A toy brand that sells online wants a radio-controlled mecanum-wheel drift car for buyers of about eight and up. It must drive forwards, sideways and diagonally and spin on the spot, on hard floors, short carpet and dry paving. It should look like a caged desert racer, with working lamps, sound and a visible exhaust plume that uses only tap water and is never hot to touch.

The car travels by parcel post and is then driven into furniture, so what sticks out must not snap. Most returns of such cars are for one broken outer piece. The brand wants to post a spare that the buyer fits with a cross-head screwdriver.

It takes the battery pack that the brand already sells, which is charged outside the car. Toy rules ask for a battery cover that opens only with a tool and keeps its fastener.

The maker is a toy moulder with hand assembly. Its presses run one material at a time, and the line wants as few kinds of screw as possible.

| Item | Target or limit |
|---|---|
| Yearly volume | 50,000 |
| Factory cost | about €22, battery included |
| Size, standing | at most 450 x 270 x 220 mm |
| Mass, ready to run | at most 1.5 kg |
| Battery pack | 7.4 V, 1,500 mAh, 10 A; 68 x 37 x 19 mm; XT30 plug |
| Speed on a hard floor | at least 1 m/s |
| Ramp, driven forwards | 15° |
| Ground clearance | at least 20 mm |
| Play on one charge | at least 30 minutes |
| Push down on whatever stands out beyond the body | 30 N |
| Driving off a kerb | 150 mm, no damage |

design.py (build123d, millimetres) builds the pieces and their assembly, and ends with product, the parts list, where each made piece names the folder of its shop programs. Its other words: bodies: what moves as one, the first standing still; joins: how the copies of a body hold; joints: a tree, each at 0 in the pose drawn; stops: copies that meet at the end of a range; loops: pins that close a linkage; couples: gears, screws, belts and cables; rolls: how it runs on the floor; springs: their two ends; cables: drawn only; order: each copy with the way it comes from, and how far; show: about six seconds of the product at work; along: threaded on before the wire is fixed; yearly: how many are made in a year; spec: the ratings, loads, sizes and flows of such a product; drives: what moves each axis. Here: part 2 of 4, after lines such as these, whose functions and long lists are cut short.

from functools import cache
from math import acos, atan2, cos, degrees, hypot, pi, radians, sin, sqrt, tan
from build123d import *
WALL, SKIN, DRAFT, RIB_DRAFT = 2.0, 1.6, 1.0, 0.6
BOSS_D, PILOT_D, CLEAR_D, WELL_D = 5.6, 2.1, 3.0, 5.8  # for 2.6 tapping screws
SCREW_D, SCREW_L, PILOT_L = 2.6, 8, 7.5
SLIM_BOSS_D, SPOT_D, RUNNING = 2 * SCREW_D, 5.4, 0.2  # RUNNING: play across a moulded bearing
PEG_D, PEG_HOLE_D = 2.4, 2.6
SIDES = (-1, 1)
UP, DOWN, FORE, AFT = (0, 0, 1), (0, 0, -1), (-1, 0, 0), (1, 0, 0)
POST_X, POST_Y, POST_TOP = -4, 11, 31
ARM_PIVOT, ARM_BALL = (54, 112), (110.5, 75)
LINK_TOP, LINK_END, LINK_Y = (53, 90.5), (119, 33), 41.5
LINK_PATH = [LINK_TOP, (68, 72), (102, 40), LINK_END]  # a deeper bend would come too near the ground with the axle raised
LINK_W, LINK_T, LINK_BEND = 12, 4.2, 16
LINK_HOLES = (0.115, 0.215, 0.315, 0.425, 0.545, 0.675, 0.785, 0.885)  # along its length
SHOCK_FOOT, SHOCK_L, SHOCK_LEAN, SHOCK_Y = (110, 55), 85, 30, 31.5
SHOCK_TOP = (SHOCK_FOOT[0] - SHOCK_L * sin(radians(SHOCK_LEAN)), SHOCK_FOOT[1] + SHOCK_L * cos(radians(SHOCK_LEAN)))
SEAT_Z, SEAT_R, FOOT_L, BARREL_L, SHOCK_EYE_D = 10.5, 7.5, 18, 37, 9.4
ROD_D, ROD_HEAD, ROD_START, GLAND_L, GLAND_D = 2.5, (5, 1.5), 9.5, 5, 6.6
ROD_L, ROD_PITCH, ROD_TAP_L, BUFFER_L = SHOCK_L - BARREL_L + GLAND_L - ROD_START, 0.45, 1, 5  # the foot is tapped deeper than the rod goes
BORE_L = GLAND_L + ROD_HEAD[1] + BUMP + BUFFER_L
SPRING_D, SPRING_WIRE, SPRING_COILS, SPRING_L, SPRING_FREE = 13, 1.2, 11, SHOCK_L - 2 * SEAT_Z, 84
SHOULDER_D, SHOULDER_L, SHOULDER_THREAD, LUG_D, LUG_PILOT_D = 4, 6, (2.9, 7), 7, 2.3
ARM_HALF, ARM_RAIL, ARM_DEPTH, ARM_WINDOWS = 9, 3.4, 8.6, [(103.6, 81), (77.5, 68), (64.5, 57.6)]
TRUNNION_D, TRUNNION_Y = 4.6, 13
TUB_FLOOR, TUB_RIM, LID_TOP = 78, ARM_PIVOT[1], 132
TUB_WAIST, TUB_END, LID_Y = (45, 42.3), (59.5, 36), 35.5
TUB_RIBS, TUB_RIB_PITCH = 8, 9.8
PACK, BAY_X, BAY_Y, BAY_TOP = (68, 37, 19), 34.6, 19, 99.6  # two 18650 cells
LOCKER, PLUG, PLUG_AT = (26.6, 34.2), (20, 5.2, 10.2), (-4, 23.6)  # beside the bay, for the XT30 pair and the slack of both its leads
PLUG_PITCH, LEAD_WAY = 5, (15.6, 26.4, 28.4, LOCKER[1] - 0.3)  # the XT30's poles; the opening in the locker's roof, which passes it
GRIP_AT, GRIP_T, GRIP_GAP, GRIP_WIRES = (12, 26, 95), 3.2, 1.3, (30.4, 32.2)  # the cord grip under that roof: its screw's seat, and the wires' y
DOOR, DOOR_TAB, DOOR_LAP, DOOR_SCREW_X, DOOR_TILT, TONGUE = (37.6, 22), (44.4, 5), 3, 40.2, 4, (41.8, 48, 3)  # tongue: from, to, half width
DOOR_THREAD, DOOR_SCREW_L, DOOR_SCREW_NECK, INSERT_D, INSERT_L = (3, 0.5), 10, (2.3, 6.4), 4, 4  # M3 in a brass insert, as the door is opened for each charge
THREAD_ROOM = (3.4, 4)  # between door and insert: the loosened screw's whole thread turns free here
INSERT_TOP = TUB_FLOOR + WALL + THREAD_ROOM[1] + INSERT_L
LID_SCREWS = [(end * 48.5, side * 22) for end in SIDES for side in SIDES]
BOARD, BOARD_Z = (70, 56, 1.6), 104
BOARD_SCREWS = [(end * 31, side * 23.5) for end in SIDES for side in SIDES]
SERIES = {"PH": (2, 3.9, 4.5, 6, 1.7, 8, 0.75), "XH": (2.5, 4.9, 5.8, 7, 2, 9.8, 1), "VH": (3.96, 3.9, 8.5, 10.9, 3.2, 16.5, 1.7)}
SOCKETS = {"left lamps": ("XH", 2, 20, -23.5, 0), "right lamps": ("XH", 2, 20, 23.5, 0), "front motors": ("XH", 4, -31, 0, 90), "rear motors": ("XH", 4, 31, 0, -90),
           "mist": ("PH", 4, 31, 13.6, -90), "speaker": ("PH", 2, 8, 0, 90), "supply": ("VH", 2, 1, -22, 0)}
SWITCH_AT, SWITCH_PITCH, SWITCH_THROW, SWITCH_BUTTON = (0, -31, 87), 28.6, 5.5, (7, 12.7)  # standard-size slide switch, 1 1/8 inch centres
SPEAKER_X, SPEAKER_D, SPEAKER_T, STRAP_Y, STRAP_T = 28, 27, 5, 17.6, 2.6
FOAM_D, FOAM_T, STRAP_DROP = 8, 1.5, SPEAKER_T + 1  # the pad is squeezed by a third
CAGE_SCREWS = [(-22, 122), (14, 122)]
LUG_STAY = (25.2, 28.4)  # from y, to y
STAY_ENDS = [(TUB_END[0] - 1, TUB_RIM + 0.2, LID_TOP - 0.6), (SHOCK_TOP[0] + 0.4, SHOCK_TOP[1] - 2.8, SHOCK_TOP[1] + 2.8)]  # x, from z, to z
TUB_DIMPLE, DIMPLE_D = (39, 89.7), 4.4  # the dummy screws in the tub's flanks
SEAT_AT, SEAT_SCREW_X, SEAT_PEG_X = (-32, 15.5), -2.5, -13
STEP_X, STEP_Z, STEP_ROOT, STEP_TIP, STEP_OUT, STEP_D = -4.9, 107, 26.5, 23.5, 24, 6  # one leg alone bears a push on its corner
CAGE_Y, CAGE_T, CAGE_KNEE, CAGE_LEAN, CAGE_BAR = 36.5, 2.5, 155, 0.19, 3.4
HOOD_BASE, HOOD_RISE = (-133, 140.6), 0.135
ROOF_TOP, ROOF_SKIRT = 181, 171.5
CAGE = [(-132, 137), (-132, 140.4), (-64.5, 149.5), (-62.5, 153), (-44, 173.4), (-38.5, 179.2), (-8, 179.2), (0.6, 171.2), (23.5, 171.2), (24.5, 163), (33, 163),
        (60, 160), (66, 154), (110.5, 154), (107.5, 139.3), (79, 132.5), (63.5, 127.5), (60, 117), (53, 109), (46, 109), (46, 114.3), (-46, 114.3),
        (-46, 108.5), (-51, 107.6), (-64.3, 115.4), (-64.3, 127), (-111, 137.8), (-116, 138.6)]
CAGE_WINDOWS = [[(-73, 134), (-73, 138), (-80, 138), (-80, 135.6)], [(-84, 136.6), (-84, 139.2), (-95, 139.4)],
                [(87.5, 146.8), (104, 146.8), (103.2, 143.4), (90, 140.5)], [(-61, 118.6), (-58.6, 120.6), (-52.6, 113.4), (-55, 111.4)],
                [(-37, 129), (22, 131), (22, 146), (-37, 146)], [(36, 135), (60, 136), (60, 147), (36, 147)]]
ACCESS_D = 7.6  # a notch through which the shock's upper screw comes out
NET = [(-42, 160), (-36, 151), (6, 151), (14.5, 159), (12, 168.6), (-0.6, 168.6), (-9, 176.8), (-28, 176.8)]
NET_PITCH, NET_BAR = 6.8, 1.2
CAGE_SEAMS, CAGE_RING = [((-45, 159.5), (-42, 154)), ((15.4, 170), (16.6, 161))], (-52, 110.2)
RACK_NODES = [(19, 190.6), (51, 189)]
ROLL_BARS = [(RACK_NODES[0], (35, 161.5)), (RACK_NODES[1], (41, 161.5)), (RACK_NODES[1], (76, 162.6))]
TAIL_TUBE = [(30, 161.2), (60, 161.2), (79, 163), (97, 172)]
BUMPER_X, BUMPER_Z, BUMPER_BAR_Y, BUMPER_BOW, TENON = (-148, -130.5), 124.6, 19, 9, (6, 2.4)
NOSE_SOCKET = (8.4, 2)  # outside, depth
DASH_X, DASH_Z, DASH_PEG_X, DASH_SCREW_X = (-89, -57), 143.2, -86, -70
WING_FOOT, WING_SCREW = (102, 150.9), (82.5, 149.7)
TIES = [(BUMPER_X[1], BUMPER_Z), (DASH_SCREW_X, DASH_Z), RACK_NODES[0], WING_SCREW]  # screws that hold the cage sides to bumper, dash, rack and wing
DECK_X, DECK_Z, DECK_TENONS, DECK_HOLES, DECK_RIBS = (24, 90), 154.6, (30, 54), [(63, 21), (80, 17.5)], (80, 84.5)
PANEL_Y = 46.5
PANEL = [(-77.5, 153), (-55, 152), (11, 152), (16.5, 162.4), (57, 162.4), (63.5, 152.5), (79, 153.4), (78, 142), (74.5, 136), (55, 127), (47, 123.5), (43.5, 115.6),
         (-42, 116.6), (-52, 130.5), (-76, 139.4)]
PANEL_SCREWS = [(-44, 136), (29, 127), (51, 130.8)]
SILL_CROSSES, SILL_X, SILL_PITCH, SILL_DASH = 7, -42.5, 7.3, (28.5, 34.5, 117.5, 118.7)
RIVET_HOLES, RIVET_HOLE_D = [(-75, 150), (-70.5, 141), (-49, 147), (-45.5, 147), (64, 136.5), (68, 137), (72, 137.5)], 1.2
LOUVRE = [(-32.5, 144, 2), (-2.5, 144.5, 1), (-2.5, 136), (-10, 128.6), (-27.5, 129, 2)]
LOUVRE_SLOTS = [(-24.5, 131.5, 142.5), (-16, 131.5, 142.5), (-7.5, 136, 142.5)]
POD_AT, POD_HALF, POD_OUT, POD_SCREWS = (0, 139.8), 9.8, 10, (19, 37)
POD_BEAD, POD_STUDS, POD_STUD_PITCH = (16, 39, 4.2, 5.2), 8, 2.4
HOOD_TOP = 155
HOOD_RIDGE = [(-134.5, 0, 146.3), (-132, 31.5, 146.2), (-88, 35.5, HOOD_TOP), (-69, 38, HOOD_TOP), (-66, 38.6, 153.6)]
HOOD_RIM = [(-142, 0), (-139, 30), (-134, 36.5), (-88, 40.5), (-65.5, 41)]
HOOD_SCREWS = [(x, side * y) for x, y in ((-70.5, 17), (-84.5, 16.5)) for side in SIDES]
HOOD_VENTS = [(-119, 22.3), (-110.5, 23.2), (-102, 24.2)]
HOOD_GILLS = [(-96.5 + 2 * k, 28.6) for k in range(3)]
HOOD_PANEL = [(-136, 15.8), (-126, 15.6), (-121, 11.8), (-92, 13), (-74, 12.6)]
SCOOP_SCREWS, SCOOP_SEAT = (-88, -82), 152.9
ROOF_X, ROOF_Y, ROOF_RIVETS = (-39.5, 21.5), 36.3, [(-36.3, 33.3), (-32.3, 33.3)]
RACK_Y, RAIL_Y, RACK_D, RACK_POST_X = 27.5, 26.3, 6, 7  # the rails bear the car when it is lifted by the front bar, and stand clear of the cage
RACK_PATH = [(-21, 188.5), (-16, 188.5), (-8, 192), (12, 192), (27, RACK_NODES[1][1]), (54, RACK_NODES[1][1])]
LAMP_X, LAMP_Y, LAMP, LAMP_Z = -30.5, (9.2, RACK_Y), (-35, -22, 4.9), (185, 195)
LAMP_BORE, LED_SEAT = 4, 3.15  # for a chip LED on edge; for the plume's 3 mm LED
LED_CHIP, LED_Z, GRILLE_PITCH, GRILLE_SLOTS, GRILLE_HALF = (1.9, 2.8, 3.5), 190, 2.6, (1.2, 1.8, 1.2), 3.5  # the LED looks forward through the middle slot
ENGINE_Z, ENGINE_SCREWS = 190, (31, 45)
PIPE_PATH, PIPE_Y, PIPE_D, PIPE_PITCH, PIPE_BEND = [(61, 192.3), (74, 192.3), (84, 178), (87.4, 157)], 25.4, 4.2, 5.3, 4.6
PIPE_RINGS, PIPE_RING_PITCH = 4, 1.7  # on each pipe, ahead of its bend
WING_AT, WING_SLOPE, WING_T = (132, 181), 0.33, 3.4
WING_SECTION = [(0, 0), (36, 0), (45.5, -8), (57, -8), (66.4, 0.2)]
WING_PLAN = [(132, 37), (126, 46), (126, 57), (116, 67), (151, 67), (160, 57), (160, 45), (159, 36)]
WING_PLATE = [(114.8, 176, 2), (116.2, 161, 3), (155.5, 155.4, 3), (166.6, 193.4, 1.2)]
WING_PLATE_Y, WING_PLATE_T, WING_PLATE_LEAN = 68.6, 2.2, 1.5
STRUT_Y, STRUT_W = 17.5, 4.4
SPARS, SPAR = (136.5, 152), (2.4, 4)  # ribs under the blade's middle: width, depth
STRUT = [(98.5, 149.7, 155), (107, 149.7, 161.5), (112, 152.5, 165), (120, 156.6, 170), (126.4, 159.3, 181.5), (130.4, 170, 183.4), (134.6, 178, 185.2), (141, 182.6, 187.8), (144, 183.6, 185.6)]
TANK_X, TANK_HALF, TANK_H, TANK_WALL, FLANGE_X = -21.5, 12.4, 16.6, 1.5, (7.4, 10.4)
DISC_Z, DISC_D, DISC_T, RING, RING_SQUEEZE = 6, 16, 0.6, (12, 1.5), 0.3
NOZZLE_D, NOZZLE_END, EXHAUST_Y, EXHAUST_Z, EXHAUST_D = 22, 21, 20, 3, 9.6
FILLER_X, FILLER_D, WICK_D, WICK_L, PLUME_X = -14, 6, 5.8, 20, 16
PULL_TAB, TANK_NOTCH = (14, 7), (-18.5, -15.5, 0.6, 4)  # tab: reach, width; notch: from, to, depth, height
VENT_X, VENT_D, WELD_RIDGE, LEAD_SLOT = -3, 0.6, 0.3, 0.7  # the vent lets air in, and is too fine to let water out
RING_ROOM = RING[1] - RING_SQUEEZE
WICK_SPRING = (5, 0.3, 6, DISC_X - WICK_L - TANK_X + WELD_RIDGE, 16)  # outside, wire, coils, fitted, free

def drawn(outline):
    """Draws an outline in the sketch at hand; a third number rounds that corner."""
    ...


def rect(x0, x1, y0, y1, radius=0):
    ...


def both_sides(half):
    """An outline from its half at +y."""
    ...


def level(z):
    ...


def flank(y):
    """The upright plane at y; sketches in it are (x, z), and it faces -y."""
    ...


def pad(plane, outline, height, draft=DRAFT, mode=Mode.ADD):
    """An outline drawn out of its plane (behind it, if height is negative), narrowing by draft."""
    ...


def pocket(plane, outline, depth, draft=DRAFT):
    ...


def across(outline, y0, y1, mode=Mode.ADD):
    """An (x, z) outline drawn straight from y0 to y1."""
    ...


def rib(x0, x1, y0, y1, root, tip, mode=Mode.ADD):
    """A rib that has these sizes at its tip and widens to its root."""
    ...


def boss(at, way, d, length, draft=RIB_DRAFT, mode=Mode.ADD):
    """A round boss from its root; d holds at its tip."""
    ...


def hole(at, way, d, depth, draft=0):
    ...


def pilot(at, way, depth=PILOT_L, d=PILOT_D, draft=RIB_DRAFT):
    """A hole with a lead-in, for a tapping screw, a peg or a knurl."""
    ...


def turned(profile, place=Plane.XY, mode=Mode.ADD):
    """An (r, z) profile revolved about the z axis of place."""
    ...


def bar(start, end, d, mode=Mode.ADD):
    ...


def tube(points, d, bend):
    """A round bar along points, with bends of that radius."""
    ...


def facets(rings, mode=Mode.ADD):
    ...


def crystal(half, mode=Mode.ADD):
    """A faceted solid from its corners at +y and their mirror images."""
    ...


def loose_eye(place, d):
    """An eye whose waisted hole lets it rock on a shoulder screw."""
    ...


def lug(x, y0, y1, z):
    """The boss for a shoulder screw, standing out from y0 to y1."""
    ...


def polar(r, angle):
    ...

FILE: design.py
def make_lower_link():
    """It lies flat: x outward from the car's middle, y up, both from the eye at the tub."""
    points = [(x - LINK_TOP[0], z - LINK_TOP[1]) for x, z in LINK_PATH]
    with BuildLine() as middle:
        FilletPolyline(*points, radius=LINK_BEND)
    path = middle.wire()
    with BuildPart() as part:
        with BuildSketch() as outline:
            SlotArc(path, LINK_W)
        extrude(outline.sketch, LINK_T / 2 - 0.2, both=True)
        with BuildSketch(level(1.1), level(-LINK_T)) as panel:
            SlotArc(path.trim(0.095, 0.905), LINK_W - 4)
        extrude(panel.sketch, LINK_T - 1.1, mode=Mode.SUBTRACT)
        with BuildSketch() as holes:
            with Locations(*[Location(path @ t, (0, 0, degrees(atan2((path % t).Y, (path % t).X)))) for t in LINK_HOLES]):
                SlotOverall(4.4, 3)
        extrude(holes.sketch, LINK_T, both=True, mode=Mode.SUBTRACT)
        for x, y in (points[0], points[-1]):
            for way in (UP, DOWN):  # relieved round the eye, so that it can rock
                turned([(0, 1.05), (LINK_W / 2 + 0.5, 1.05), (LINK_W / 2 + 2, LINK_T / 2), (0, LINK_T / 2)], Plane(origin=(x, y, 0), z_dir=way), Mode.SUBTRACT)
            loose_eye(Plane(origin=(x, y, 0)), 8.6)
    return part.part


def shock_end(length, r):
    """An eye with its neck, spring seat and spigot along z."""
    pad(flank(1.8), [(-2.6, 2), (2.6, 2), (3.4, SEAT_Z - 1.5), (-3.4, SEAT_Z - 1.5)], 3.6, 0)
    loose_eye(Plane.XZ, SHOCK_EYE_D)
    seat_r = SPRING_D / 2 - SPRING_WIRE
    turned([(0, SEAT_Z - 2.9), (SEAT_R, SEAT_Z - 2.2, 0.6), (SEAT_R, SEAT_Z - 0.15, 0.6), (seat_r, SEAT_Z), (seat_r - 0.25, SEAT_Z), (seat_r - 0.25, SEAT_Z + 4),
            (r, SEAT_Z + 4.8), (r, length - 0.2), (GLAND_D / 2 + 0.4, length), (0, length)])


def make_shock_body():
    with BuildPart() as part:
        shock_end(BARREL_L, 4.8)
        hole((0, 0, BARREL_L), DOWN, ROD_HEAD[0] + RUNNING, BORE_L - BUFFER_L / 2, RIB_DRAFT)
        hole((0, 0, BARREL_L), DOWN, ROD_HEAD[0] - 0.1, BORE_L, 0)  # grips the buffer
        hole((0, 0, BARREL_L), DOWN, GLAND_D + 0.04, GLAND_L + 0.2, RIB_DRAFT)
    return part.part


def make_shock_gland():
    bore = (ROD_D + RUNNING) / 2
    with BuildPart() as part:
        turned([(bore, -GLAND_L), (GLAND_D / 2 - 0.3, -GLAND_L), (GLAND_D / 2, 0.3 - GLAND_L), (GLAND_D / 2 + 0.05, 0), (4.4, 0), (4.2, 1.6), (bore + 0.3, 1.6), (bore, 1.2)])
    return part.part


def make_shock_foot():
    """Tapped M2.5 for the rod."""
    depth = FOOT_L - ROD_START + ROD_TAP_L
    with BuildPart() as part:
        shock_end(FOOT_L, 4.9)
        pilot((0, 0, FOOT_L), DOWN, depth, ROD_D, 0)
        hole((0, 0, FOOT_L), DOWN, ROD_D - ROD_PITCH, depth + 1, 0)
    return part.part


ROD_PROFILE = [(0, 0), (ROD_D / 2 - 0.25, 0), (ROD_D / 2, 0.4), (ROD_D / 2, ROD_L), (ROD_HEAD[0] / 2, ROD_L), (ROD_HEAD[0] / 2, ROD_L + ROD_HEAD[1] - 0.3),
               (ROD_HEAD[0] / 2 - 0.3, ROD_L + ROD_HEAD[1]), (0, ROD_L + ROD_HEAD[1])]


def make_shock_rod():
    """Its tip is screwed into the foot until the thread's run-out binds; its head ends the stroke, on the gland and on the buffer."""
    with BuildPart() as part:
        turned(ROD_PROFILE)
    return part.part


def coil(outside, wire, length):
    with BuildPart() as part:
        turned(rect(outside / 2 - wire, outside / 2, 0, length))
    return part.part


def make_shock_spring():
    return coil(SPRING_D, SPRING_WIRE, SPRING_L)


# ================================================================ tub and lid
def tub_plan(less=0.0):
    (waist_x, waist_y), (end_x, end_y) = TUB_WAIST, TUB_END
    radius = 3 - less if less < 2.5 else 0.6
    quarter = [(end_x - less, end_y - less, radius), (waist_x - less, end_y - less, 0), (waist_x - less, waist_y - less, radius)]
    return both_sides([*quarter, *[(-x, y, r) for x, y, r in reversed(quarter)]])


def door_plan(more=0.0):
    quarter = [(DOOR_TAB[0] + more, DOOR_TAB[1] + more, 3), (DOOR[0] + more, DOOR_TAB[1] + more, 0), (DOOR[0] + more, DOOR[1] + more, 3)]
    wing = [(LOCKER[0] + DOOR_LAP + more, DOOR[1] + more, 0), (LOCKER[0] + DOOR_LAP + more, LOCKER[1] + DOOR_LAP + more, 3)]
    half = [*[(x, -y, r) for x, y, r in reversed(quarter)], *quarter, *wing]
    return [*half, *[(-x, y, r) for x, y, r in reversed(half)]]


def tongue_window():
    """The gap in the door's ledge, through which the tongue hooks over the tub's floor."""
    return rect(-TONGUE[1] - 0.6, -DOOR[0] + 0.4, -TONGUE[2] - 0.3, TONGUE[2] + 0.3)


def arm_bearings(root, depth):
    """The walls that carry the arms' trunnions, and the slots for the arms; depth is negative in the tub."""
    for end in SIDES:
        for side in SIDES:
            rib(end * (ARM_PIVOT[0] - 5), end * (TUB_END[0] - 1.4), side * (ARM_HALF + 0.3), side * (TRUNNION_Y - 0.6), root, TUB_RIM)
        pocket(level(TUB_RIM), rect(end * (ARM_PIVOT[0] + 1), end * (TUB_END[0] + 2), -ARM_HALF - 0.7, ARM_HALF + 0.7), depth, RIB_DRAFT)
        bar((end * ARM_PIVOT[0], -TRUNNION_Y - 1, TUB_RIM), (end * ARM_PIVOT[0], TRUNNION_Y + 1, TUB_RIM), TRUNNION_D + 0.3, Mode.SUBTRACT)


def make_tub():
    floor, ledge = TUB_FLOOR + WALL, TUB_FLOOR + 2 * WALL
    (locker_x, locker_y), (plug_x, plug_y), roof = LOCKER, PLUG_AT, BAY_TOP + WALL
    with BuildPart() as part:
        pad(level(TUB_RIM), tub_plan(), TUB_FLOOR - TUB_RIM)
        for side in SIDES:
            for k in range(TUB_RIBS):
                x = (k - (TUB_RIBS - 1) / 2) * TUB_RIB_PITCH
                pad(level(TUB_RIM), rect(x - 1.2, x + 1.2, side * (TUB_WAIST[1] - 1.5), side * (TUB_WAIST[1] + 0.7)), TUB_FLOOR + 0.5 - TUB_RIM)
        for x, side in [(end * TUB_DIMPLE[0], side) for end in SIDES for side in SIDES]:
            mouth = Plane(origin=(x, side * (TUB_WAIST[1] + 1), TUB_DIMPLE[1]), z_dir=(0, -side, 0))
            turned([(0, 0), (DIMPLE_D / 2 + 0.1, 0), (DIMPLE_D / 2, 2.2), (1.3, 2.2), (1, 1.6), (0, 1.6)], mouth, Mode.SUBTRACT)
        pocket(level(TUB_RIM), tub_plan(WALL), floor - TUB_RIM)
        # the battery bay, its locker and its door
        pad(level(floor), door_plan(SKIN), WALL)
        pad(level(floor), rect(-BAY_X - WALL, BAY_X + WALL, -BAY_Y - WALL, BAY_Y + WALL, 3), roof - floor, RIB_DRAFT)
        pad(level(floor), rect(-locker_x - WALL, locker_x + WALL, 0, locker_y + WALL, 3), roof - floor, RIB_DRAFT)
        boss((DOOR_SCREW_X, 0, ledge), UP, 2 * INSERT_D, INSERT_TOP - ledge)
        hole((DOOR_SCREW_X, 0, floor), UP, *THREAD_ROOM, RIB_DRAFT)
        hole((DOOR_SCREW_X, 0, INSERT_TOP), DOWN, INSERT_D, INSERT_L)
        for x, y in BOARD_SCREWS:
            boss((x, y, floor), UP, BOSS_D, BOARD_Z - floor)
            pilot((x, y, BOARD_Z), DOWN, 12)
        pocket(level(TUB_FLOOR), door_plan(0.2), WALL, 0)
        pocket(level(floor), tongue_window(), WALL, 0)
        pocket(level(floor), rect(-BAY_X, BAY_X, -BAY_Y, BAY_Y, 1), BAY_TOP - floor, RIB_DRAFT)
        pocket(level(floor), rect(-locker_x, locker_x, 0, locker_y, 1), BAY_TOP - floor, RIB_DRAFT)
        # two forks that hold the XT30 by its ends, the opening for its lead, and the cord grip's boss
        for end in SIDES:
            rib(plug_x + end * (PLUG[0] / 2 - 1.6), plug_x + end * (PLUG[0] / 2 + 1.6), plug_y - PLUG[1] / 2 - 1.6, plug_y + PLUG[1] / 2 + 1.6, BAY_TOP, floor + 5)
        pocket(level(floor), rect(plug_x - PLUG[0] / 2 - 0.3, plug_x + PLUG[0] / 2 + 0.3, plug_y - PLUG[1] / 2 - 0.3, plug_y + PLUG[1] / 2 + 0.3), PLUG[2] + 0.4, RIB_DRAFT)
        pocket(level(floor), rect(plug_x - PLUG[0] / 2 - 3, plug_x + PLUG[0] / 2 + 3, plug_y - 1.7, plug_y + 1.7), PLUG[2] + 0.4, RIB_DRAFT)
        pocket(level(BAY_TOP), rect(*LEAD_WAY, 1), WALL, 0)
        x, y, z = GRIP_AT
        boss((x, y, BAY_TOP), DOWN, SLIM_BOSS_D, BAY_TOP - z)
        rib(x - 1, x + 1, y - 4, locker_y + 0.5, BAY_TOP, z)
        pilot(GRIP_AT, UP, 5.4)
        # wells for the lid's screws and the switch's seat
        for x, y in LID_SCREWS:
            boss((x, y, floor), UP, WELL_D + 3, TUB_RIM - floor)
            hole((x, y, TUB_FLOOR), UP, WELL_D, TUB_RIM - WALL - TUB_FLOOR, RIB_DRAFT)
            hole((x, y, TUB_RIM), DOWN, CLEAR_D, WALL)
        x, y, z = SWITCH_AT
        for end in SIDES:
            boss((x + end * SWITCH_PITCH / 2, y, floor), UP, BOSS_D, z - floor)
            pilot((x + end * SWITCH_PITCH / 2, y, z), DOWN, 7.6)
        half = SWITCH_BUTTON[0] / 2 + 0.7
        pocket(level(TUB_FLOOR), rect(x - SWITCH_THROW / 2 - half, x + SWITCH_THROW / 2 + half, y - half, y + half), WALL, 0)
        arm_bearings(floor, -19)
        for end in SIDES:
            for side in SIDES:
                rib(end * (LINK_TOP[0] - 2.9), end * (LINK_TOP[0] + 2.9), side * 29.6, side * (TUB_END[1] - 1.5), floor, LINK_TOP[1] + 3)
                lug(end * LINK_TOP[0], side * (TUB_END[1] - 1), side * (LINK_Y - SHOULDER_L / 2), LINK_TOP[1])
                x = STEP_X + end * STEP_ROOT
                pocket(level(TUB_RIM), rect(x - STEP_D / 2 - 0.2, x + STEP_D / 2 + 0.2, side * (TUB_WAIST[1] - 3), side * (TUB_WAIST[1] + 2)), STEP_Z - STEP_D / 2 - TUB_RIM)
    return part.part


def make_battery_door():
    """A tongue holds one end, and a captive screw the other."""
    with BuildPart() as part:
        pad(level(0), door_plan(), WALL, 0)
        pad(level(WALL), rect(-TONGUE[1], -TONGUE[0], -TONGUE[2], TONGUE[2], 1), WALL)
        for k in range(-3, 4):
            pocket(level(0), rect(k * 9 - 2, k * 9 + 2, -15, 15, 1.9), 0.6, 0)
        hole((DOOR_SCREW_X, 0, 0), UP, DOOR_THREAD[0], WALL)  # tapped, so that it keeps the screw by its neck
    return part.part


def make_cord_grip():
    """Its origin is its screw. Its toe pinches the supply's two wires against a rib, and ends along the locker's wall."""
    toe, step = LOCKER[1] - GRIP_AT[1] - 0.4, GRIP_WIRES[0] - GRIP_AT[1] - 1
    with BuildPart() as part:
        pad(level(-GRIP_T), rect(-3.4, 3.4, -4, toe, 1), GRIP_T)
        pocket(level(0), rect(-5, 5, step, toe + 1), -GRIP_GAP)
        hole((0, 0, 0), DOWN, CLEAR_D, GRIP_T)
    return part.part


def make_lid():
    ceiling, (top_x, top_z) = LID_TOP - WALL, SHOCK_TOP
    with BuildPart() as part:
        pad(level(TUB_RIM), tub_plan(), WALL, 0)
        pad(level(TUB_RIM), rect(-TUB_END[0] + 0.3, TUB_END[0] - 0.3, -LID_Y, LID_Y, 3), LID_TOP - TUB_RIM)
        for end in SIDES:
            for side in SIDES:
                rib(end * (TUB_END[0] - 1.5), end * (top_x + 3.8), side * 17.4, side * 21.7, TUB_RIM, LID_TOP + 0.8)
                near, far = [side * y for y in LUG_STAY]  # a stay under the lug's tip
                facets([[(end * x, y + way * side * 0.015 * (z - TUB_RIM), z) for y, way, z in ((near, 1, low), (far, -1, low), (far, -1, high), (near, 1, high))] for x, low, high in STAY_ENDS])
                lug(end * top_x, side * 21.2, side * (SHOCK_Y - SHOULDER_L / 2), top_z)
        pocket(level(TUB_RIM), rect(WALL - TUB_END[0] + 0.3, TUB_END[0] - 0.3 - WALL, WALL - LID_Y, LID_Y - WALL, 1), ceiling - TUB_RIM)
        arm_bearings(ceiling, 9)
        for x, y in LID_SCREWS:
            boss((x, y, ceiling), DOWN, BOSS_D, ceiling - TUB_RIM)
            pilot((x, y, TUB_RIM), UP, 12)
        for side in SIDES:
            for x, z in CAGE_SCREWS:
                rib(x - SCREW_D, x + SCREW_D, side * 28.8, side * (LID_Y - 1.5), ceiling, z - 2.8)
                pad(level(TUB_RIM + WALL), rect(x - 3.5, x + 3.5, side * (LID_Y - 1), side * CAGE_Y), z + 3.5 - TUB_RIM - WALL, RIB_DRAFT)
                pilot((x, side * CAGE_Y, z), (0, -side, 0), 6.2)
            hole((SEAT_AT[0] + SEAT_SCREW_X, side * SEAT_AT[1], ceiling), UP, CLEAR_D, WALL)
            hole((SEAT_AT[0] + SEAT_PEG_X, side * SEAT_AT[1], ceiling), UP, PEG_HOLE_D, WALL)
            boss((SPEAKER_X, side * STRAP_Y, ceiling), DOWN, BOSS_D, STRAP_DROP)
            pilot((SPEAKER_X, side * STRAP_Y, ceiling - STRAP_DROP), UP, 6.2)
        for _, _, x, y, _ in (SOCKETS["left lamps"], SOCKETS["right lamps"]):  # for the lamps' plugs
            pocket(level(ceiling), rect(x - 4.2, x + 4.2, y - 3.4, y + 3.4, 1), WALL, 0)
        # the speaker's seat and grille
        turned(rect(SPEAKER_D / 2 + 0.1, SPEAKER_D / 2 + 1.5, ceiling - 2.4, ceiling), Plane(origin=(SPEAKER_X, 0, 0)))
        with Locations((SPEAKER_X, 0, LID_TOP)):
            with PolarLocations(4, 5), Locations((0, 0), (4.6, 0)):
                Hole(1.2, WALL)
    return part.part


def make_speaker_strap():
    with BuildPart() as part:
        pad(level(0), rect(-4, 4, -STRAP_Y - 4, STRAP_Y + 4, 3), STRAP_T, 0)
        for side in SIDES:
            hole((0, side * STRAP_Y, 0), UP, CLEAR_D, STRAP_T)
    return part.part


def socket_pin(name, k, z):
    """The place of a socket's k-th pin, from 0."""
    series, pins, x, y, angle = SOCKETS[name]
    dx, dy = polar((k - (pins - 1) / 2) * SERIES[series][0], angle)
    return x + dx, y + dy, z


def make_board():
    with BuildPart() as part:
        pad(level(0), rect(-BOARD[0] / 2, BOARD[0] / 2, -BOARD[1] / 2, BOARD[1] / 2), BOARD[2], 0)
        for x, y in BOARD_SCREWS:
            hole((x, y, 0), UP, 2.7, BOARD[2])
        for name, (series, pins, *_) in SOCKETS.items():
            for k in range(pins):
                hole(socket_pin(name, k, 0), UP, SERIES[series][6], BOARD[2])
    return part.part


def make_side_step():
    """Its origin is in the tub's side; y runs outward. Its keeper hangs inside the tub's wall, under the lid."""
    inside, top = -WALL - 0.25, TUB_RIM - STEP_Z
    with BuildPart() as part:
        tube([(-STEP_ROOT, inside - 1, 0), (-STEP_ROOT, 5, 0), (-STEP_TIP, STEP_OUT, 0), (STEP_TIP, STEP_OUT, 0), (STEP_ROOT, 5, 0), (STEP_ROOT, inside - 1, 0)], STEP_D, 4)
        bar((-STEP_ROOT, 2.4, 0), (STEP_ROOT, 2.4, 0), 3.2)
        for end in SIDES:
            bar((end * 8, 2.4, 0), (end * 11.5, STEP_OUT, 0), 2.9)
            ConvexPolyhedron([(end * STEP_ROOT + way * half, y, z) for way in SIDES for half, y, z in ((1, 0.05, 0), (1, 9, -1), (0.8, 0.15, -5.2), (0.8, 1.5, -5.2))])
            pad(level(0), rect(end * STEP_ROOT - 1.6, end * STEP_ROOT + 1.6, inside - 1, 0), top)
            for height in (top, -5):
                pad(level(0), rect(end * STEP_ROOT - 6.3, end * STEP_ROOT + 6.3, inside - WALL, inside), height, RIB_DRAFT)
    return part.part


# ================================================================ cage and cockpit
def cage_y(z):
    """How far the middle of a cage side stands from the car's middle at the height z."""
    return CAGE_Y + CAGE_T / 2 - CAGE_LEAN * max(z - CAGE_KNEE, 0)


def cage_layer(inner, outer, mode=Mode.ADD):
    """A layer that follows the left cage side, from inner to outer of its middle."""
    heights = (90, CAGE_KNEE, 210)
    pad(Plane.YZ.offset(-160), [*[(-cage_y(z) - inner, z) for z in heights], *[(-cage_y(z) - outer, z) for z in reversed(heights)]], 300, 0, mode)


def square(at, size, radius=0):
    return rect(at[0] - size / 2, at[0] + size / 2, at[1] - size / 2, at[1] + size / 2, radius)


def tie_bosses(at, round_boss=True):
    """The two bosses by which a cross piece is screwed between the cage sides."""
    (x, z), face, depth = at, cage_y(at[1]) - CAGE_T / 2, SCREW_L - CAGE_T + 0.7
    for side in SIDES:
        if round_boss:
            boss((x, side * face, z), (0, -side, 0), SLIM_BOSS_D, depth + 1.2, 0)
        else:
            across(square(at, SLIM_BOSS_D, 0.6), side * face, side * (face - depth - 1.2))
        pilot((x, side * face, z), (0, -side, 0), depth)


def make_cage_side(side):
    at = lambda x, z: (x, -cage_y(z), z)
    nose = (BUMPER_X[1], BUMPER_Z)
    slot = lambda x, z: rect(x - TENON[0] / 2 - 0.1, x + TENON[0] / 2 + 0.1, z - TENON[1] / 2 - 0.1, z + TENON[1] / 2 + 0.1)
    with BuildSketch() as net:
        with Locations((-14, 163), (-14 + NET_PITCH / 2, 163 + NET_PITCH / 2)), GridLocations(NET_PITCH, NET_PITCH, 10, 6):
            Rectangle(NET_PITCH / sqrt(2) - NET_BAR, NET_PITCH / sqrt(2) - NET_BAR, rotation=45)
        Polygon(*NET, align=None, mode=Mode.INTERSECT)
    with BuildPart() as seams:
        for (x0, z0), (x1, z1) in CAGE_SEAMS:
            across([(x0 - 0.6, z0), (x1 - 0.6, z1), (x1 + 0.6, z1), (x0 + 0.6, z0)], -20, -50)
        cage_layer(CAGE_T / 2 - 0.5, CAGE_T, Mode.INTERSECT)
    with BuildPart() as part:
        with BuildSketch(flank(-20)):
            drawn(CAGE)
            add([mesh for mesh in net.faces() if mesh.area > 4], mode=Mode.SUBTRACT)
            for window in CAGE_WINDOWS:
                Polygon(*window, align=None, mode=Mode.SUBTRACT)
            with Locations(RACK_NODES[1]):
                Circle(3.2)
            with Locations(*[(end * SHOCK_TOP[0], SHOCK_TOP[1]) for end in SIDES]):
                Circle(ACCESS_D / 2, mode=Mode.SUBTRACT)
        extrude(amount=30)
        cage_layer(-CAGE_T / 2, CAGE_T / 2, Mode.INTERSECT)
        add(seams.part, mode=Mode.SUBTRACT)
        turned([(0.8, 0), (1.7, 0), (1.5, 0.5), (1, 0.5)], Plane(origin=(CAGE_RING[0], -CAGE_Y - CAGE_T, CAGE_RING[1]), z_dir=(0, -1, 0)))
        boss(Vector(at(*RACK_NODES[0])) + (0, CAGE_T / 2, 0), (0, -1, 0), 7, CAGE_T, 0)
        across(square(nose, NOSE_SOCKET[0], 1.5), NOSE_SOCKET[1] - CAGE_Y, -CAGE_Y - CAGE_T)
        tube([at(*p) for p in TAIL_TUBE], CAGE_BAR + 0.3, 12)
        for k, (start, end) in enumerate(ROLL_BARS):
            run = (Vector(at(*end)) - Vector(at(*start))).normalized()
            bar(Vector(at(*start)) + run * 2, at(*end), CAGE_BAR - 0.1 * k)
        bar(at(RACK_NODES[0][0] + 2, RACK_NODES[0][1]), at(RACK_NODES[1][0] - 2, RACK_NODES[1][1]), CAGE_BAR - 0.4)
        bar(at(nose[0] + 3, nose[1] + 2.2), at(-105, 140.4), CAGE_BAR + 0.5)
        bar(at(nose[0] + 0.6, nose[1] + 3.2), at(nose[0] + 0.6, 139.8), CAGE_BAR + 0.8)
        bar(at(-60.5, CAGE_KNEE - 1.6), at(-44.5, 171), CAGE_BAR + 0.3)
        for x, z in PANEL_SCREWS:
            boss((x, -CAGE_Y - CAGE_T, z), (0, -1, 0), BOSS_D, PANEL_Y - WALL - CAGE_Y - CAGE_T)
            pilot((x, WALL - PANEL_Y, z), (0, 1, 0), 6.8)
        across(square(nose, SLIM_BOSS_D + 0.2), -25, -CAGE_Y, Mode.SUBTRACT)
        for places, d in (([*CAGE_SCREWS, *TIES], CLEAR_D), ([RACK_NODES[1], (DASH_PEG_X, DASH_Z)], PEG_HOLE_D)):
            for x, z in places:
                hole((x, -25, z), (0, -1, 0), d, 20)
        for way in SIDES:
            hole(Vector(at(*RACK_NODES[0])) + (0, way * CAGE_T / 2, 0), (0, way, 0), SPOT_D, 2)
        for x, z in (WING_FOOT, *[(x, DECK_Z) for x in DECK_TENONS]):
            across(slot(x, z), -25, -45, Mode.SUBTRACT)
        if side > 0:
            mirror(about=Plane.XZ, mode=Mode.REPLACE)
    return part.part


def tenon(x, z):
    """The flat tongues by which a cross piece sits in both cage sides."""
    for side in SIDES:
        pad(level(z - TENON[1] / 2), rect(x - TENON[0] / 2, x + TENON[0] / 2, side * (CAGE_Y - 4), side * (CAGE_Y + CAGE_T)), TENON[1], 0)


def make_bumper():
    (front, rear), z, half = BUMPER_X, BUMPER_Z, CAGE_Y - NOSE_SOCKET[1] - 2.2
    with BuildPart() as part:
        tube([(rear - 2, -half, z), (front, -half, z), (front, half, z), (rear - 2, half, z)], 4.2, 3.5)
        pad(level(z - 1), both_sides([(front - 4.4, half - 12), (front - 1, half - 5), (front, half - 5)]), 2, 0)
        tube([(rear + 1.4, 1 - half, z), (rear + BUMPER_BOW, -BUMPER_BAR_Y - 4, z), (rear + BUMPER_BOW, BUMPER_BAR_Y + 4, z), (rear + 1.4, half - 1, z)], 2.6, 4)
        for side in SIDES:
            bar((front, side * BUMPER_BAR_Y, z), (rear + BUMPER_BOW, side * (BUMPER_BAR_Y - 2), z), 2.4)
            boss((rear - 2, side * half, z), FORE, 4.3, 7, 3)
        tie_bosses((rear, z), round_boss=False)
    return part.part


def make_dash():
    """The bridge that carries the hood, with the instrument cowl behind it."""
    low, seat = DASH_Z - PEG_D / 2 - 0.1, HOOD_TOP - SKIN
    with BuildPart() as part:
        pad(level(low), rect(*DASH_X, 0.1 - CAGE_Y, CAGE_Y - 0.1, 1), PEG_D + 0.2, 0)
        pad(level(low + 1), rect(-65, DASH_X[1] - 0.5, -31, 31, 1.5), 8, 6)
        pocket(level(low), rect(-63.2, DASH_X[1] - 2.3, -29.2, 29.2), 7.2, 6)
        pocket(level(low), rect(-81, -74, -30, 30, 2), 3, 0)
        for x, y in HOOD_SCREWS:
            boss((x, y, DASH_Z), UP, BOSS_D, seat - DASH_Z)
            pilot((x, y, seat), DOWN, 9)
        for side in SIDES:
            bar((DASH_PEG_X, side * (CAGE_Y - 1), DASH_Z), (DASH_PEG_X, side * (CAGE_Y + CAGE_T), DASH_Z), PEG_D)
        tie_bosses((DASH_SCREW_X, DASH_Z))
    return part.part


def make_deck():
    top, half = DECK_Z + TENON[1] / 2, CAGE_Y - 0.3
    with BuildPart() as part:
        pad(level(top), rect(*DECK_X, -half, half, 2), -TENON[1], 0)
        crystal([(42, 17, top), (46, 14, top + 1.6), (62, 9, top + 1.6), (68, 11, top)])
        for x in DECK_RIBS:
            pad(level(top), rect(x - 0.9, x + 0.9, -12, 12), 2.4, 4)
        for x, y in DECK_HOLES:
            for side in SIDES:
                hole((x, side * y, top), DOWN, WELL_D, TENON[1])
        for x in DECK_TENONS:
            tenon(x, DECK_Z)
    return part.part


def make_seat():
    ring = lambda x0, x1, half, z: [(x0, -half, z), (x1, -half, z), (x1, half, z), (x0, half, z)]
    with BuildPart() as part:
        facets([ring(-19, 19, 12, 0), ring(-18, 18.6, 11.6, 11)])
        facets([ring(0, 18.6, 11.6, 11), ring(9.5, 17.8, 10.5, 29), ring(11, 17.6, 6.5, 31), ring(13.5, 17.2, 5.5, 38)])
        for side in SIDES:
            y = side * 9.6
            facets([[(x, y + w, z) for x, w in ((x0, -t), (x1, -t), (x1, t), (x0, t))] for x0, x1, t, z in ((-17.5, 8, 1.6, 11), (-14, 8, 1.2, 14))])
            facets([[(x, y * k + w, z) for x, w in ((x0, -t), (x1, -t), (x1, t), (x0, t))] for x0, x1, t, k, z in ((-3, 9, 1.1, 1, 13), (6.5, 11, 0.8, 0.98, 28))])
        facets([ring(-17.4, 17.4, 10.4, 0), ring(-16.5, 17, 10, 9.4)], Mode.SUBTRACT)
        facets([ring(1.2, 17, 10, 9.4), ring(10.6, 16.2, 8.8, 27.4), ring(12.4, 16, 4.9, 30), ring(14, 15.8, 4.2, 35.4)], Mode.SUBTRACT)
        boss((SEAT_SCREW_X, 0, 9.4), DOWN, BOSS_D, 9.4)
        pilot((SEAT_SCREW_X, 0, 0), UP)
        boss((SEAT_PEG_X, 0, 9.4), DOWN, 3.2, 9.4)
        boss((SEAT_PEG_X, 0, 0), DOWN, PEG_D - 0.2, WALL - 0.2, 3)
    return part.part


# ================================================================ panels
def hood_base(x):
    return HOOD_BASE[1] + HOOD_RISE * (x - HOOD_BASE[0])

@cache
def hood_body(wall=0.0):
    """The hood as a solid; with wall, the room under it."""
    inward = lambda x, y, more: (x + more * (1 if x < -100 else -1 if x > -80 else 0), max(y - more, 0))
    rim = [inward(x, y, (1.3 if x < -80 else 0.8) * wall) for x, y in HOOD_RIM]
    with BuildPart() as part:
        crystal([*[(*inward(x, y, 0.7 * wall), z - wall) for x, y, z in HOOD_RIDGE], *[(x, y, hood_base(x)) for x, y in rim]])
    return part.part


@cache
def hood_panel():
    """The hood's raised middle, on which the scoop sits."""
    with BuildPart() as part:
        with Locations((0, 0, 0.5)):
            add(hood_body())
        pad(level(HOOD_BASE[1] + 3), both_sides(HOOD_PANEL), 15, 0, Mode.INTERSECT)
    return part.part


def make_hood():
    with BuildPart() as part:
        add(hood_body())
        add(hood_panel())
        add(hood_body(SKIN), mode=Mode.SUBTRACT)
        for side in SIDES:
            for x, y in HOOD_VENTS:
                pocket(level(HOOD_BASE[1]), [(x - 1.1, side * y), (x + 1.1, side * y), (x + 4, side * (y + 7.6)), (x + 1.8, side * (y + 7.6))], 15, 0)
            pocket(level(HOOD_BASE[1]), rect(-72.4, -70.8, side * 22, side * 34), 15, 0)
            for x, y in HOOD_GILLS:
                (x0, _, z0), (x1, _, z1) = HOOD_RIDGE[1:3]
                floor = z1 + (x + 0.8 - x1) * (z1 - z0) / (x1 - x0) - 0.45
                pocket(level(floor), [(x - 0.5, side * y), (x + 0.5, side * y), (x + 2, side * (y + 4.8)), (x + 1, side * (y + 4.8))], 2, 0)
        for x, y in HOOD_SCREWS:
            hole((x, y, HOOD_TOP), DOWN, CLEAR_D, 2 * SKIN)
            hole((x, y, HOOD_TOP - SKIN), DOWN, BOSS_D + 0.3, 2.4)
        for x in SCOOP_SCREWS:
            boss((x, 0, SCOOP_SEAT + 1.5), DOWN, BOSS_D, 1.5, 0)
            hole((x, 0, SCOOP_SEAT), UP, CLEAR_D, 5)
    return part.part


def make_scoop():
    with BuildPart() as room:
        crystal([(-103, 7.8, 149), (-102.6, 5.8, 154.9), (-88.6, 6.6, 160.8), (-79.8, 7.6, 160.8), (-77.6, 9.9, 149), (-90, 10, 149)])
        for x in SCOOP_SCREWS:
            hole((x, 0, 163), DOWN, SLIM_BOSS_D, 14, RIB_DRAFT)
    with BuildPart() as part:
        crystal([(-110, 9.6, 149), (-108, 7, 154.4), (-89, 8, 162.4), (-78.5, 9, 162.4), (-76, 11.6, 149), (-90, 11.8, 149)])
        add(room.part, mode=Mode.SUBTRACT)
        pocket(level(163), rect(-112, -104.4, -3.6, 3.6), -10, 2)
        for x in SCOOP_SCREWS:
            hole((x, 0, SCOOP_SEAT), UP, PILOT_D - 0.15, SCREW_L + 0.6, RIB_DRAFT)
        add(hood_body(), mode=Mode.SUBTRACT)
        add(hood_panel(), mode=Mode.SUBTRACT)
    return part.part


ROOF_EDGE = [(-55, ROOF_SKIRT), (-46.6, ROOF_SKIRT), (-38.7, ROOF_TOP - SKIN), (-7.8, ROOF_TOP - SKIN), (0.8, ROOF_SKIRT), (30, ROOF_SKIRT)]


@cache
def roof_body(wall=0.0):
    (front, rear), top = ROOF_X, ROOF_TOP - wall
    with BuildPart() as part:
        crystal([(front + 0.5 * wall, ROOF_Y - wall, top), (rear - wall, ROOF_Y - wall, top), (rear + 0.3 - wall, ROOF_Y + 1.2 - wall, ROOF_SKIRT),
                 (-47.4 + 1.4 * wall, ROOF_Y + 0.4 - wall, ROOF_SKIRT), (-50.6 + 1.5 * wall, 0, ROOF_SKIRT)])
    return part.part


def make_roof():
    with BuildPart() as part:
        add(roof_body())
        pad(level(ROOF_TOP), both_sides([(-26, 12), (-20, 20), (12, 20), (17, 14)]), 0.6, 30)
        add(roof_body(SKIN), mode=Mode.SUBTRACT)
        for side in SIDES:
            across(ROOF_EDGE[1:-1], side * (ROOF_Y - 5.5), side * (ROOF_Y + 3), Mode.SUBTRACT)
            hole((RACK_POST_X, side * RACK_Y, ROOF_TOP), DOWN, CLEAR_D, SKIN)
            for x, y in ROOF_RIVETS:
                hole((x, side * y, ROOF_TOP), DOWN, RIVET_HOLE_D, 0.4, 10)
            for y in LAMP_Y:  # for the lamps' wires
                hole((LAMP_X, side * y, ROOF_TOP), DOWN, LAMP_BORE, SKIN)
    return part.part


@cache
def lamp_pod():
    (front, rear, half), (low, top), middle = LAMP, LAMP_Z, RACK_PATH[0][1]
    with BuildPart() as part:
        for height in (top - middle, low - middle):
            pad(level(middle), rect(front, rear, -half, half, 1.2), height, 2)
        across([(rear - 7, top), (rear, top), (rear, top - 2.4)], -half, half, Mode.SUBTRACT)
        pocket(level(low), rect(LAMP_X + 3.4, rear - 1.5, 1.5 - half, half - 1.5), 6.2)
        for k, slot in enumerate(GRILLE_SLOTS, -1):
            z = LED_Z + k * GRILLE_PITCH
            across(rect(front - 1, front + 1.2, z - slot / 2, z + slot / 2), -half, half, Mode.SUBTRACT)
            across(rect(front, LAMP_X - LED_CHIP[0] / 2, z - slot / 2, z + slot / 2), -GRILLE_HALF, GRILLE_HALF, Mode.SUBTRACT)
    return part.part


def make_roof_rack():
    (front, front_z), (_, top_z) = RACK_PATH[0], RACK_PATH[2]
    with BuildPart() as part:
        for side in SIDES:
            tube([(x, side * RAIL_Y, z) for x, z in [(front - 2, front_z), *RACK_PATH[1:]]], RACK_D, 8)
        for x, z, d in ((front + 0.15, front_z, 4.5), (RACK_PATH[2][0] - 4, (front_z + top_z) / 2, 3.2), (RACK_POST_X, top_z, 3.4)):
            bar((x, -RACK_Y, z), (x, RACK_Y, z), d)
        for x in ENGINE_SCREWS:
            pad(level(ENGINE_Z - WALL), rect(x - 3.2, x + 3.2, -RACK_Y, RACK_Y), WALL, 0)
            hole((x, 0, ENGINE_Z), DOWN, CLEAR_D, WALL)
        for side in SIDES:
            with Locations(*[(0, side * y) for y in LAMP_Y]):
                add(lamp_pod())
            for y in LAMP_Y:  # each post carries its pod and covers the lamp's leads
                boss((LAMP_X, side * y, LAMP_Z[0]), DOWN, LAMP_BORE + 2, LAMP_Z[0] - ROOF_TOP)
                hole((LAMP_X, side * y, ROOF_TOP), UP, LAMP_BORE - 0.05, LAMP_Z[0] + 2.4 - ROOF_TOP, RIB_DRAFT)
                seat = rect(LAMP_X - LED_CHIP[0] / 2 - 0.1, LAMP_X + LED_CHIP[0] / 2 + 0.1, side * y - LED_CHIP[1] / 2 - 0.1, side * y + LED_CHIP[1] / 2 + 0.1)
                pocket(level(LAMP_Z[0]), seat, LED_Z + LED_CHIP[2] / 2 - LAMP_Z[0], RIB_DRAFT)
            boss((RACK_POST_X, side * RACK_Y, top_z), DOWN, SLIM_BOSS_D, top_z - ROOF_TOP)
            pilot((RACK_POST_X, side * RACK_Y, ROOF_TOP), UP)
            x, z = RACK_NODES[1]
            bar((x, side * RACK_Y, z), (x, side * (cage_y(z) + CAGE_T / 2), z), PEG_D)
        tie_bosses(RACK_NODES[0])
    return part.part


def make_engine():
    z, (pipe_x, pipe_z) = ENGINE_Z, PIPE_PATH[0]
    with BuildPart() as part:
        crystal([(22.6, 10.5, z), (25.6, 9, 196.2), (31, 14, 196.6), (29, 16.5, z), (51, 15, 194.8), (51.1, 17.5, z)])
        crystal([(27.5, 7.5, 195), (29.5, 6.2, 199), (38, 6.4, 199), (47, 5, 197.4), (49.5, 6.5, 194)])
        for side in SIDES:
            ConvexPolyhedron([(x, side * y, h) for x, y, h in ((32, 8.6, 195), (32, 13, 195), (46, 8.6, 194), (46, 13.4, 194), (33.4, 9.4, 198), (33.4, 12, 198), (44.6, 9.4, 197), (44.6, 12.2, 197))])
            for k, spread in enumerate(SIDES):
                y = side * (PIPE_Y + spread * PIPE_PITCH / 2)
                root, early = side * (7.4 + PIPE_PITCH * k), 2.5 * k
                knee, elbow = Vector(57 - early, root, pipe_z), Vector(pipe_x + 6.5 - early, y, pipe_z)
                tube([(48, root, pipe_z), knee, elbow, *[(x, y, h) for x, h in PIPE_PATH[1:]]], PIPE_D, PIPE_BEND)
                for s in [3.2 + n * PIPE_RING_PITCH for n in range(PIPE_RINGS)]:
                    turned([(PIPE_D / 2 - 0.3, s), (PIPE_D / 2 + 0.1, s - 0.5), (PIPE_D / 2 + 0.1, s + 0.5)], Plane(origin=elbow, x_dir=UP, z_dir=knee - elbow), Mode.SUBTRACT)
            with BuildSketch(flank(side * PIPE_Y)) as web:
                with BuildLine():
                    FilletPolyline((pipe_x + 9, pipe_z), *PIPE_PATH[1:], radius=PIPE_BEND)
                trace(line_width=SKIN)
            extrude(web.sketch, 1.2, both=True)
        crystal([(24.6, 9.4, z), (26.8, 8.2, 194.6), (31.6, 12.6, 195), (30, 14.8, z), (49.4, 13.6, 193.4), (49.5, 15.8, z)], Mode.SUBTRACT)
        for x in ENGINE_SCREWS:
            boss((x, 0, 196), DOWN, SLIM_BOSS_D, 196 - z)
            pilot((x, 0, z), UP, 6.6)
    return part.part


@cache
def panel_body():
    """The left side panel's faces as a solid that reaches in to 30 from the car's middle."""
    out, low = -PANEL_Y, -30
    with BuildPart() as part:
        ConvexPolyhedron([(x, y, z) for x, y in ((-82, out + 3.6), (-53, out), (-82, low), (-53, low)) for z in (126, 158)])
        middle = [(out + 4.2, 113), (out, 124), (out, 148.5), (out + 6, 153.3), (low, 153.3), (low, 113)]
        facets([[(x, y + back * (y < low), z) for y, z in middle] for x, back in ((-54, 0), (55, 0), (84, 4.6))])
        ConvexPolyhedron([(11, out, 148.5), (55, out, 148.5), (66, out + 1.8, 148.5), (17.5, out + 5, 164), (55, out + 5, 164), (61, out + 6, 164),
                          (5, out + 7, 148.5), (12, out + 9, 164), (5, low, 148.5), (12, low, 164), (66, low, 148.5), (61, low, 164)])
    return part.part


def make_side_panel(side):
    out = -PANEL_Y
    with BuildPart() as part:
        add(panel_body())
        with Locations((0, WALL, 0)):
            add(panel_body(), mode=Mode.SUBTRACT)
        pad(flank(-CAGE_Y - CAGE_T - 0.3), PANEL, 10, DRAFT, Mode.INTERSECT)
        pocket(flank(out), LOUVRE, -0.7, 0)
        for x, z0, z1 in LOUVRE_SLOTS:
            across([(x - 1, z1), (x + 1, z1), (x + 1, z0), (x - 3.4, z0), (x - 3.4, z0 + 1.8), (x - 1, z0 + 1.8)], out, out + 3, Mode.SUBTRACT)
        facets([[(x, y + (z - 148.5) * 5 / 15.5, z) for x, z in ((21, 153.6), (54, 153.6), (54, 158), (52, 158), (23, 156.4))] for y in (out - 1, out + 0.8)], Mode.SUBTRACT)
        for x, lean in [(SILL_X + k * SILL_PITCH, way * 2.8) for k in range(SILL_CROSSES) for way in SIDES]:  # the crossed tread on the sill
            facets([[(x + dx, y + (z - 148.5) * 1.25, z) for dx, z in ((-lean - 0.7, 149), (-lean + 0.7, 149), (lean + 0.7, 151.6), (lean - 0.7, 151.6))] for y in (out + 0.5, out - 0.7)])
        facets([[(x, y + (124 - z) * 4.2 / 11, z) for x, z, _ in rect(*SILL_DASH)] for y in (out - 1, out + 0.5)], Mode.SUBTRACT)
        for x, z in [*PANEL_SCREWS, *[(POD_AT[0] + x, POD_AT[1]) for x in POD_SCREWS]]:
            hole((x, out, z), (0, 1, 0), CLEAR_D, WALL)
        for x, z in RIVET_HOLES:
            hole((x, out, z), (0, 1, 0), RIVET_HOLE_D, PANEL_Y - CAGE_Y)
        if side > 0:
            mirror(about=Plane.XZ, mode=Mode.REPLACE)
    return part.part


def make_side_pod():
    """z points outward from the panel."""
    half, out = POD_HALF, POD_OUT
    with BuildPart() as part:
        crystal([(-1.5, half - 4, 0), (2, half, 0), (14, half, 0), (5.5, 3.4, out), (13.5, 3.4, out), (3.4, half - 1.6, 4.6), (13.5, half - 1.6, 5.4)])
        crystal([(12, half - 0.7, 0), (46.5, half - 0.7, 0), (12, 3, out - 0.9), (42, 3, out - 0.9), (12, half - 2.2, 4.6), (44.5, half - 2.2, 4.6)])
        for side in SIDES:
            pad(level(out - 3.4), rect(*POD_BEAD[:2], side * POD_BEAD[2], side * POD_BEAD[3]), 1.6, 4)
        for k in range(POD_STUDS):
            boss((POD_SCREWS[0] + 1 + k * POD_STUD_PITCH, 0, out - 0.9), UP, 0.9, 0.4, 20)
        crystal([(3.4, half - 4.4, 0), (5, half - 2.3, 0), (44.6, half - 2.3, 0), (7.4, 2.3, out - 2.5), (41, 2.3, out - 2.5), (6, half - 3.6, 3.9), (43, half - 3.6, 3.9)], Mode.SUBTRACT)
        for y in (-3.9, -1.3, 1.3, 3.9):
            facets([[(x, y + w, 1.6 + (x + 1) * 1.43 + dz) for x, w in ((0.4, -t), (3.8, -t), (3.8, t), (0.4, t))] for dz, t in ((-1.7, 0.55), (3, 0.7))], Mode.SUBTRACT)
        for x in POD_SCREWS:
            boss((x, 0, out - 2), DOWN, SLIM_BOSS_D, out - 2)
            pilot((x, 0, 0), UP, 7)
    return part.part


def wing_sheet(top, bottom, x0=110, x1=170, reach=None):
    """A layer that follows the wing, from top to bottom under its upper face; with reach, it runs on past the tips."""
    half = [*WING_SECTION[1:], *([(reach, WING_SECTION[-1][1])] if reach else [])]
    line = [*[(-y, z) for y, z in reversed(half)], *half]
    section = [*[(y, z - top) for y, z in line], *[(y, z - bottom) for y, z in reversed(line)]]
    facets([[(x, y, WING_AT[1] + z + WING_SLOPE * (x - WING_AT[0])) for y, z in section] for x in (x0, x1)])


def wing_plate_plane(side):
    """The outer face of an end plate, which leans in toward its top."""
    lean, z = radians(WING_PLATE_LEAN), WING_PLATE[2][1]
    return Plane(origin=(0, side * (WING_PLATE_Y + z * tan(lean)), 0), x_dir=AFT, z_dir=(0, -cos(lean), -side * sin(lean)))


def make_wing():
    foot_x, foot_z = WING_FOOT
    with BuildPart() as part:
        wing_sheet(0, WING_T)
        pad(level(foot_z), both_sides(WING_PLAN), 50, 0, Mode.INTERSECT)
        for x in SPARS:
            middle = WING_AT[1] + WING_SLOPE * (x - WING_AT[0]) - WING_T / 2
            facets([[(x + a * half, b * reach, z) for a, b in ((-1, -1), (1, -1), (1, 1), (-1, 1))]
                    for half, reach, z in ((SPAR[0] / 2 + 0.15, WING_SECTION[1][0], middle), (SPAR[0] / 2, WING_SECTION[1][0] + 6.5, middle - WING_T / 2 - SPAR[1]))])
        for side in SIDES:
            pad(wing_plate_plane(side), WING_PLATE, side * WING_PLATE_T, 0)
            facets([[(x, side * STRUT_Y + way * half, z) for way, half, z in ((-1, STRUT_W / 2, low), (1, STRUT_W / 2, low), (1, STRUT_W / 2 - 0.02 * (high - low), high), (-1, STRUT_W / 2 - 0.02 * (high - low), high))]
                    for x, low, high in STRUT])
            boss((foot_x, side * STRUT_Y, foot_z), UP, 3.8, 23, 2.5)
            for height in (3, -3):  # the cheek that reaches forward to its screw
                pad(level(WING_SCREW[1]), rect(WING_SCREW[0] + 1.6, foot_x - 3.2, side * (CAGE_Y - 4.2), side * (CAGE_Y - 0.2)), height)
        pad(level(foot_z - TENON[1] / 2), rect(foot_x - 8, foot_x + 5, 0.1 - CAGE_Y, CAGE_Y - 0.1), STRUT_W)
        tenon(foot_x, foot_z)
        tie_bosses(WING_SCREW)
        for side in SIDES:  # posts and foot are cored from below
            hole((foot_x, side * STRUT_Y, STRUT[0][1]), UP, 2.2, 7, DRAFT)
            hole((foot_x + 3.6, side * STRUT_Y, STRUT[0][1]), UP, 1.8, 5, DRAFT)
    return part.part


# ================================================================ mist unit
def crosswise(x):
    """The upright plane at x; sketches in it are (y, z), and it faces +x."""
    return Plane.YZ.offset(x)


def mist_axis(y=0, z=DISC_Z):
    return Plane(origin=(0, y, z), x_dir=UP, z_dir=AFT)


def mist_flange(x, thickness):
    with BuildSketch(crosswise(x)) as sketch:
        with Locations((0, DISC_Z)):
            Circle(NOZZLE_D / 2)
        with Locations((0, EXHAUST_Z)):
            SlotCenterToCenter(2 * EXHAUST_Y, EXHAUST_D)
    extrude(sketch.sketch, thickness)


def tank_section(less=0.0):
    return rect(less - TANK_HALF, TANK_HALF - less, less, TANK_H - less, 2 - less)


def make_tank():
    (back, face), screw_x, bulkhead = FLANGE_X, -POST_X, -POST_X - 4.8
    with BuildPart() as part:
        pad(crosswise(back), tank_section(), TANK_X - back, RIB_DRAFT)
        mist_flange(back, face - back)
        for side in SIDES:
            r = EXHAUST_D / 2
            turned([(0, back), (r - 0.4, back), (r - 0.5, 2), (r - 1, 2), (r - 1.1, -1.5), (r - 1.6, -1.5), (r - 1.9, -8), (2.2, -9), (2, -14, 1.5), (0, -14)], mist_axis(side * EXHAUST_Y, EXHAUST_Z))
            pilot((face, side * EXHAUST_Y, EXHAUST_Z), FORE, 12)
            pad(level(0), rect(screw_x - 3, back, side * (POST_Y - 3), side * (POST_Y + 3)), WALL, 0)
            pocket(level(TANK_H + 1), [(screw_x - 3.2, side * (POST_Y - 3.2), 1.5), (back + 0.5, side * (POST_Y - 3.2)), (back + 0.5, side * 15), (screw_x - 3.2, side * 15)], WALL - TANK_H - 1, RIB_DRAFT)
            hole((screw_x, side * POST_Y, 0), UP, CLEAR_D, WALL)
            pocket(level(TANK_H), rect(*TANK_NOTCH[:2], side * (TANK_HALF - TANK_NOTCH[2] - 0.3), side * 15), -TANK_NOTCH[3])
        # the water's room, the wick's guide and the seat of the disc
        pocket(crosswise(TANK_X), tank_section(TANK_WALL), bulkhead - TANK_X, RIB_DRAFT)
        pocket(crosswise(bulkhead - 1), rect(-6.2, 6.2, TANK_WALL + 0.4, TANK_H - TANK_WALL - 0.4, 0.5), back - 1.5 - bulkhead + 1, RIB_DRAFT)
        hole((face, 0, DISC_Z), FORE, WICK_D + 0.2, 5)
        hole((face, 0, DISC_Z), FORE, RING[0] + 2 * RING[1] + 0.3, DISC_T + RING_ROOM)
        hole((face, 0, DISC_Z), FORE, DISC_D + 0.3, DISC_T + 0.2)
        pad(level(TANK_H - 1), rect(FILLER_X - 5.6, back, -5.6, 5.6), 1.2, 0)
        hole((FILLER_X, 0, TANK_H + 1), DOWN, FILLER_D, 4)
        hole((VENT_X, 0, TANK_H + 1), DOWN, VENT_D, 4)
    return part.part


def make_tank_lid():
    """Its ridge melts as it is welded ultrasonically to the tank's front; z points into the tank."""
    with BuildPart() as part:
        pad(level(0), tank_section(0.55), WELD_RIDGE, 30)
        pocket(level(WELD_RIDGE), tank_section(1), -WELD_RIDGE, 30)
        pad(level(0), tank_section(0.3), -TANK_WALL, 0)
        pad(level(0), tank_section(TANK_WALL + 0.1), 1.2, 0)
        pocket(level(1.2), rect(2.8 - TANK_HALF, TANK_HALF - 2.8, 2.8, TANK_H - 2.8), -1.2, 0)
        boss((0, DISC_Z, 0), UP, WICK_SPRING[0] - 2 * WICK_SPRING[1] - 0.5, 2.8, 3)
    return part.part
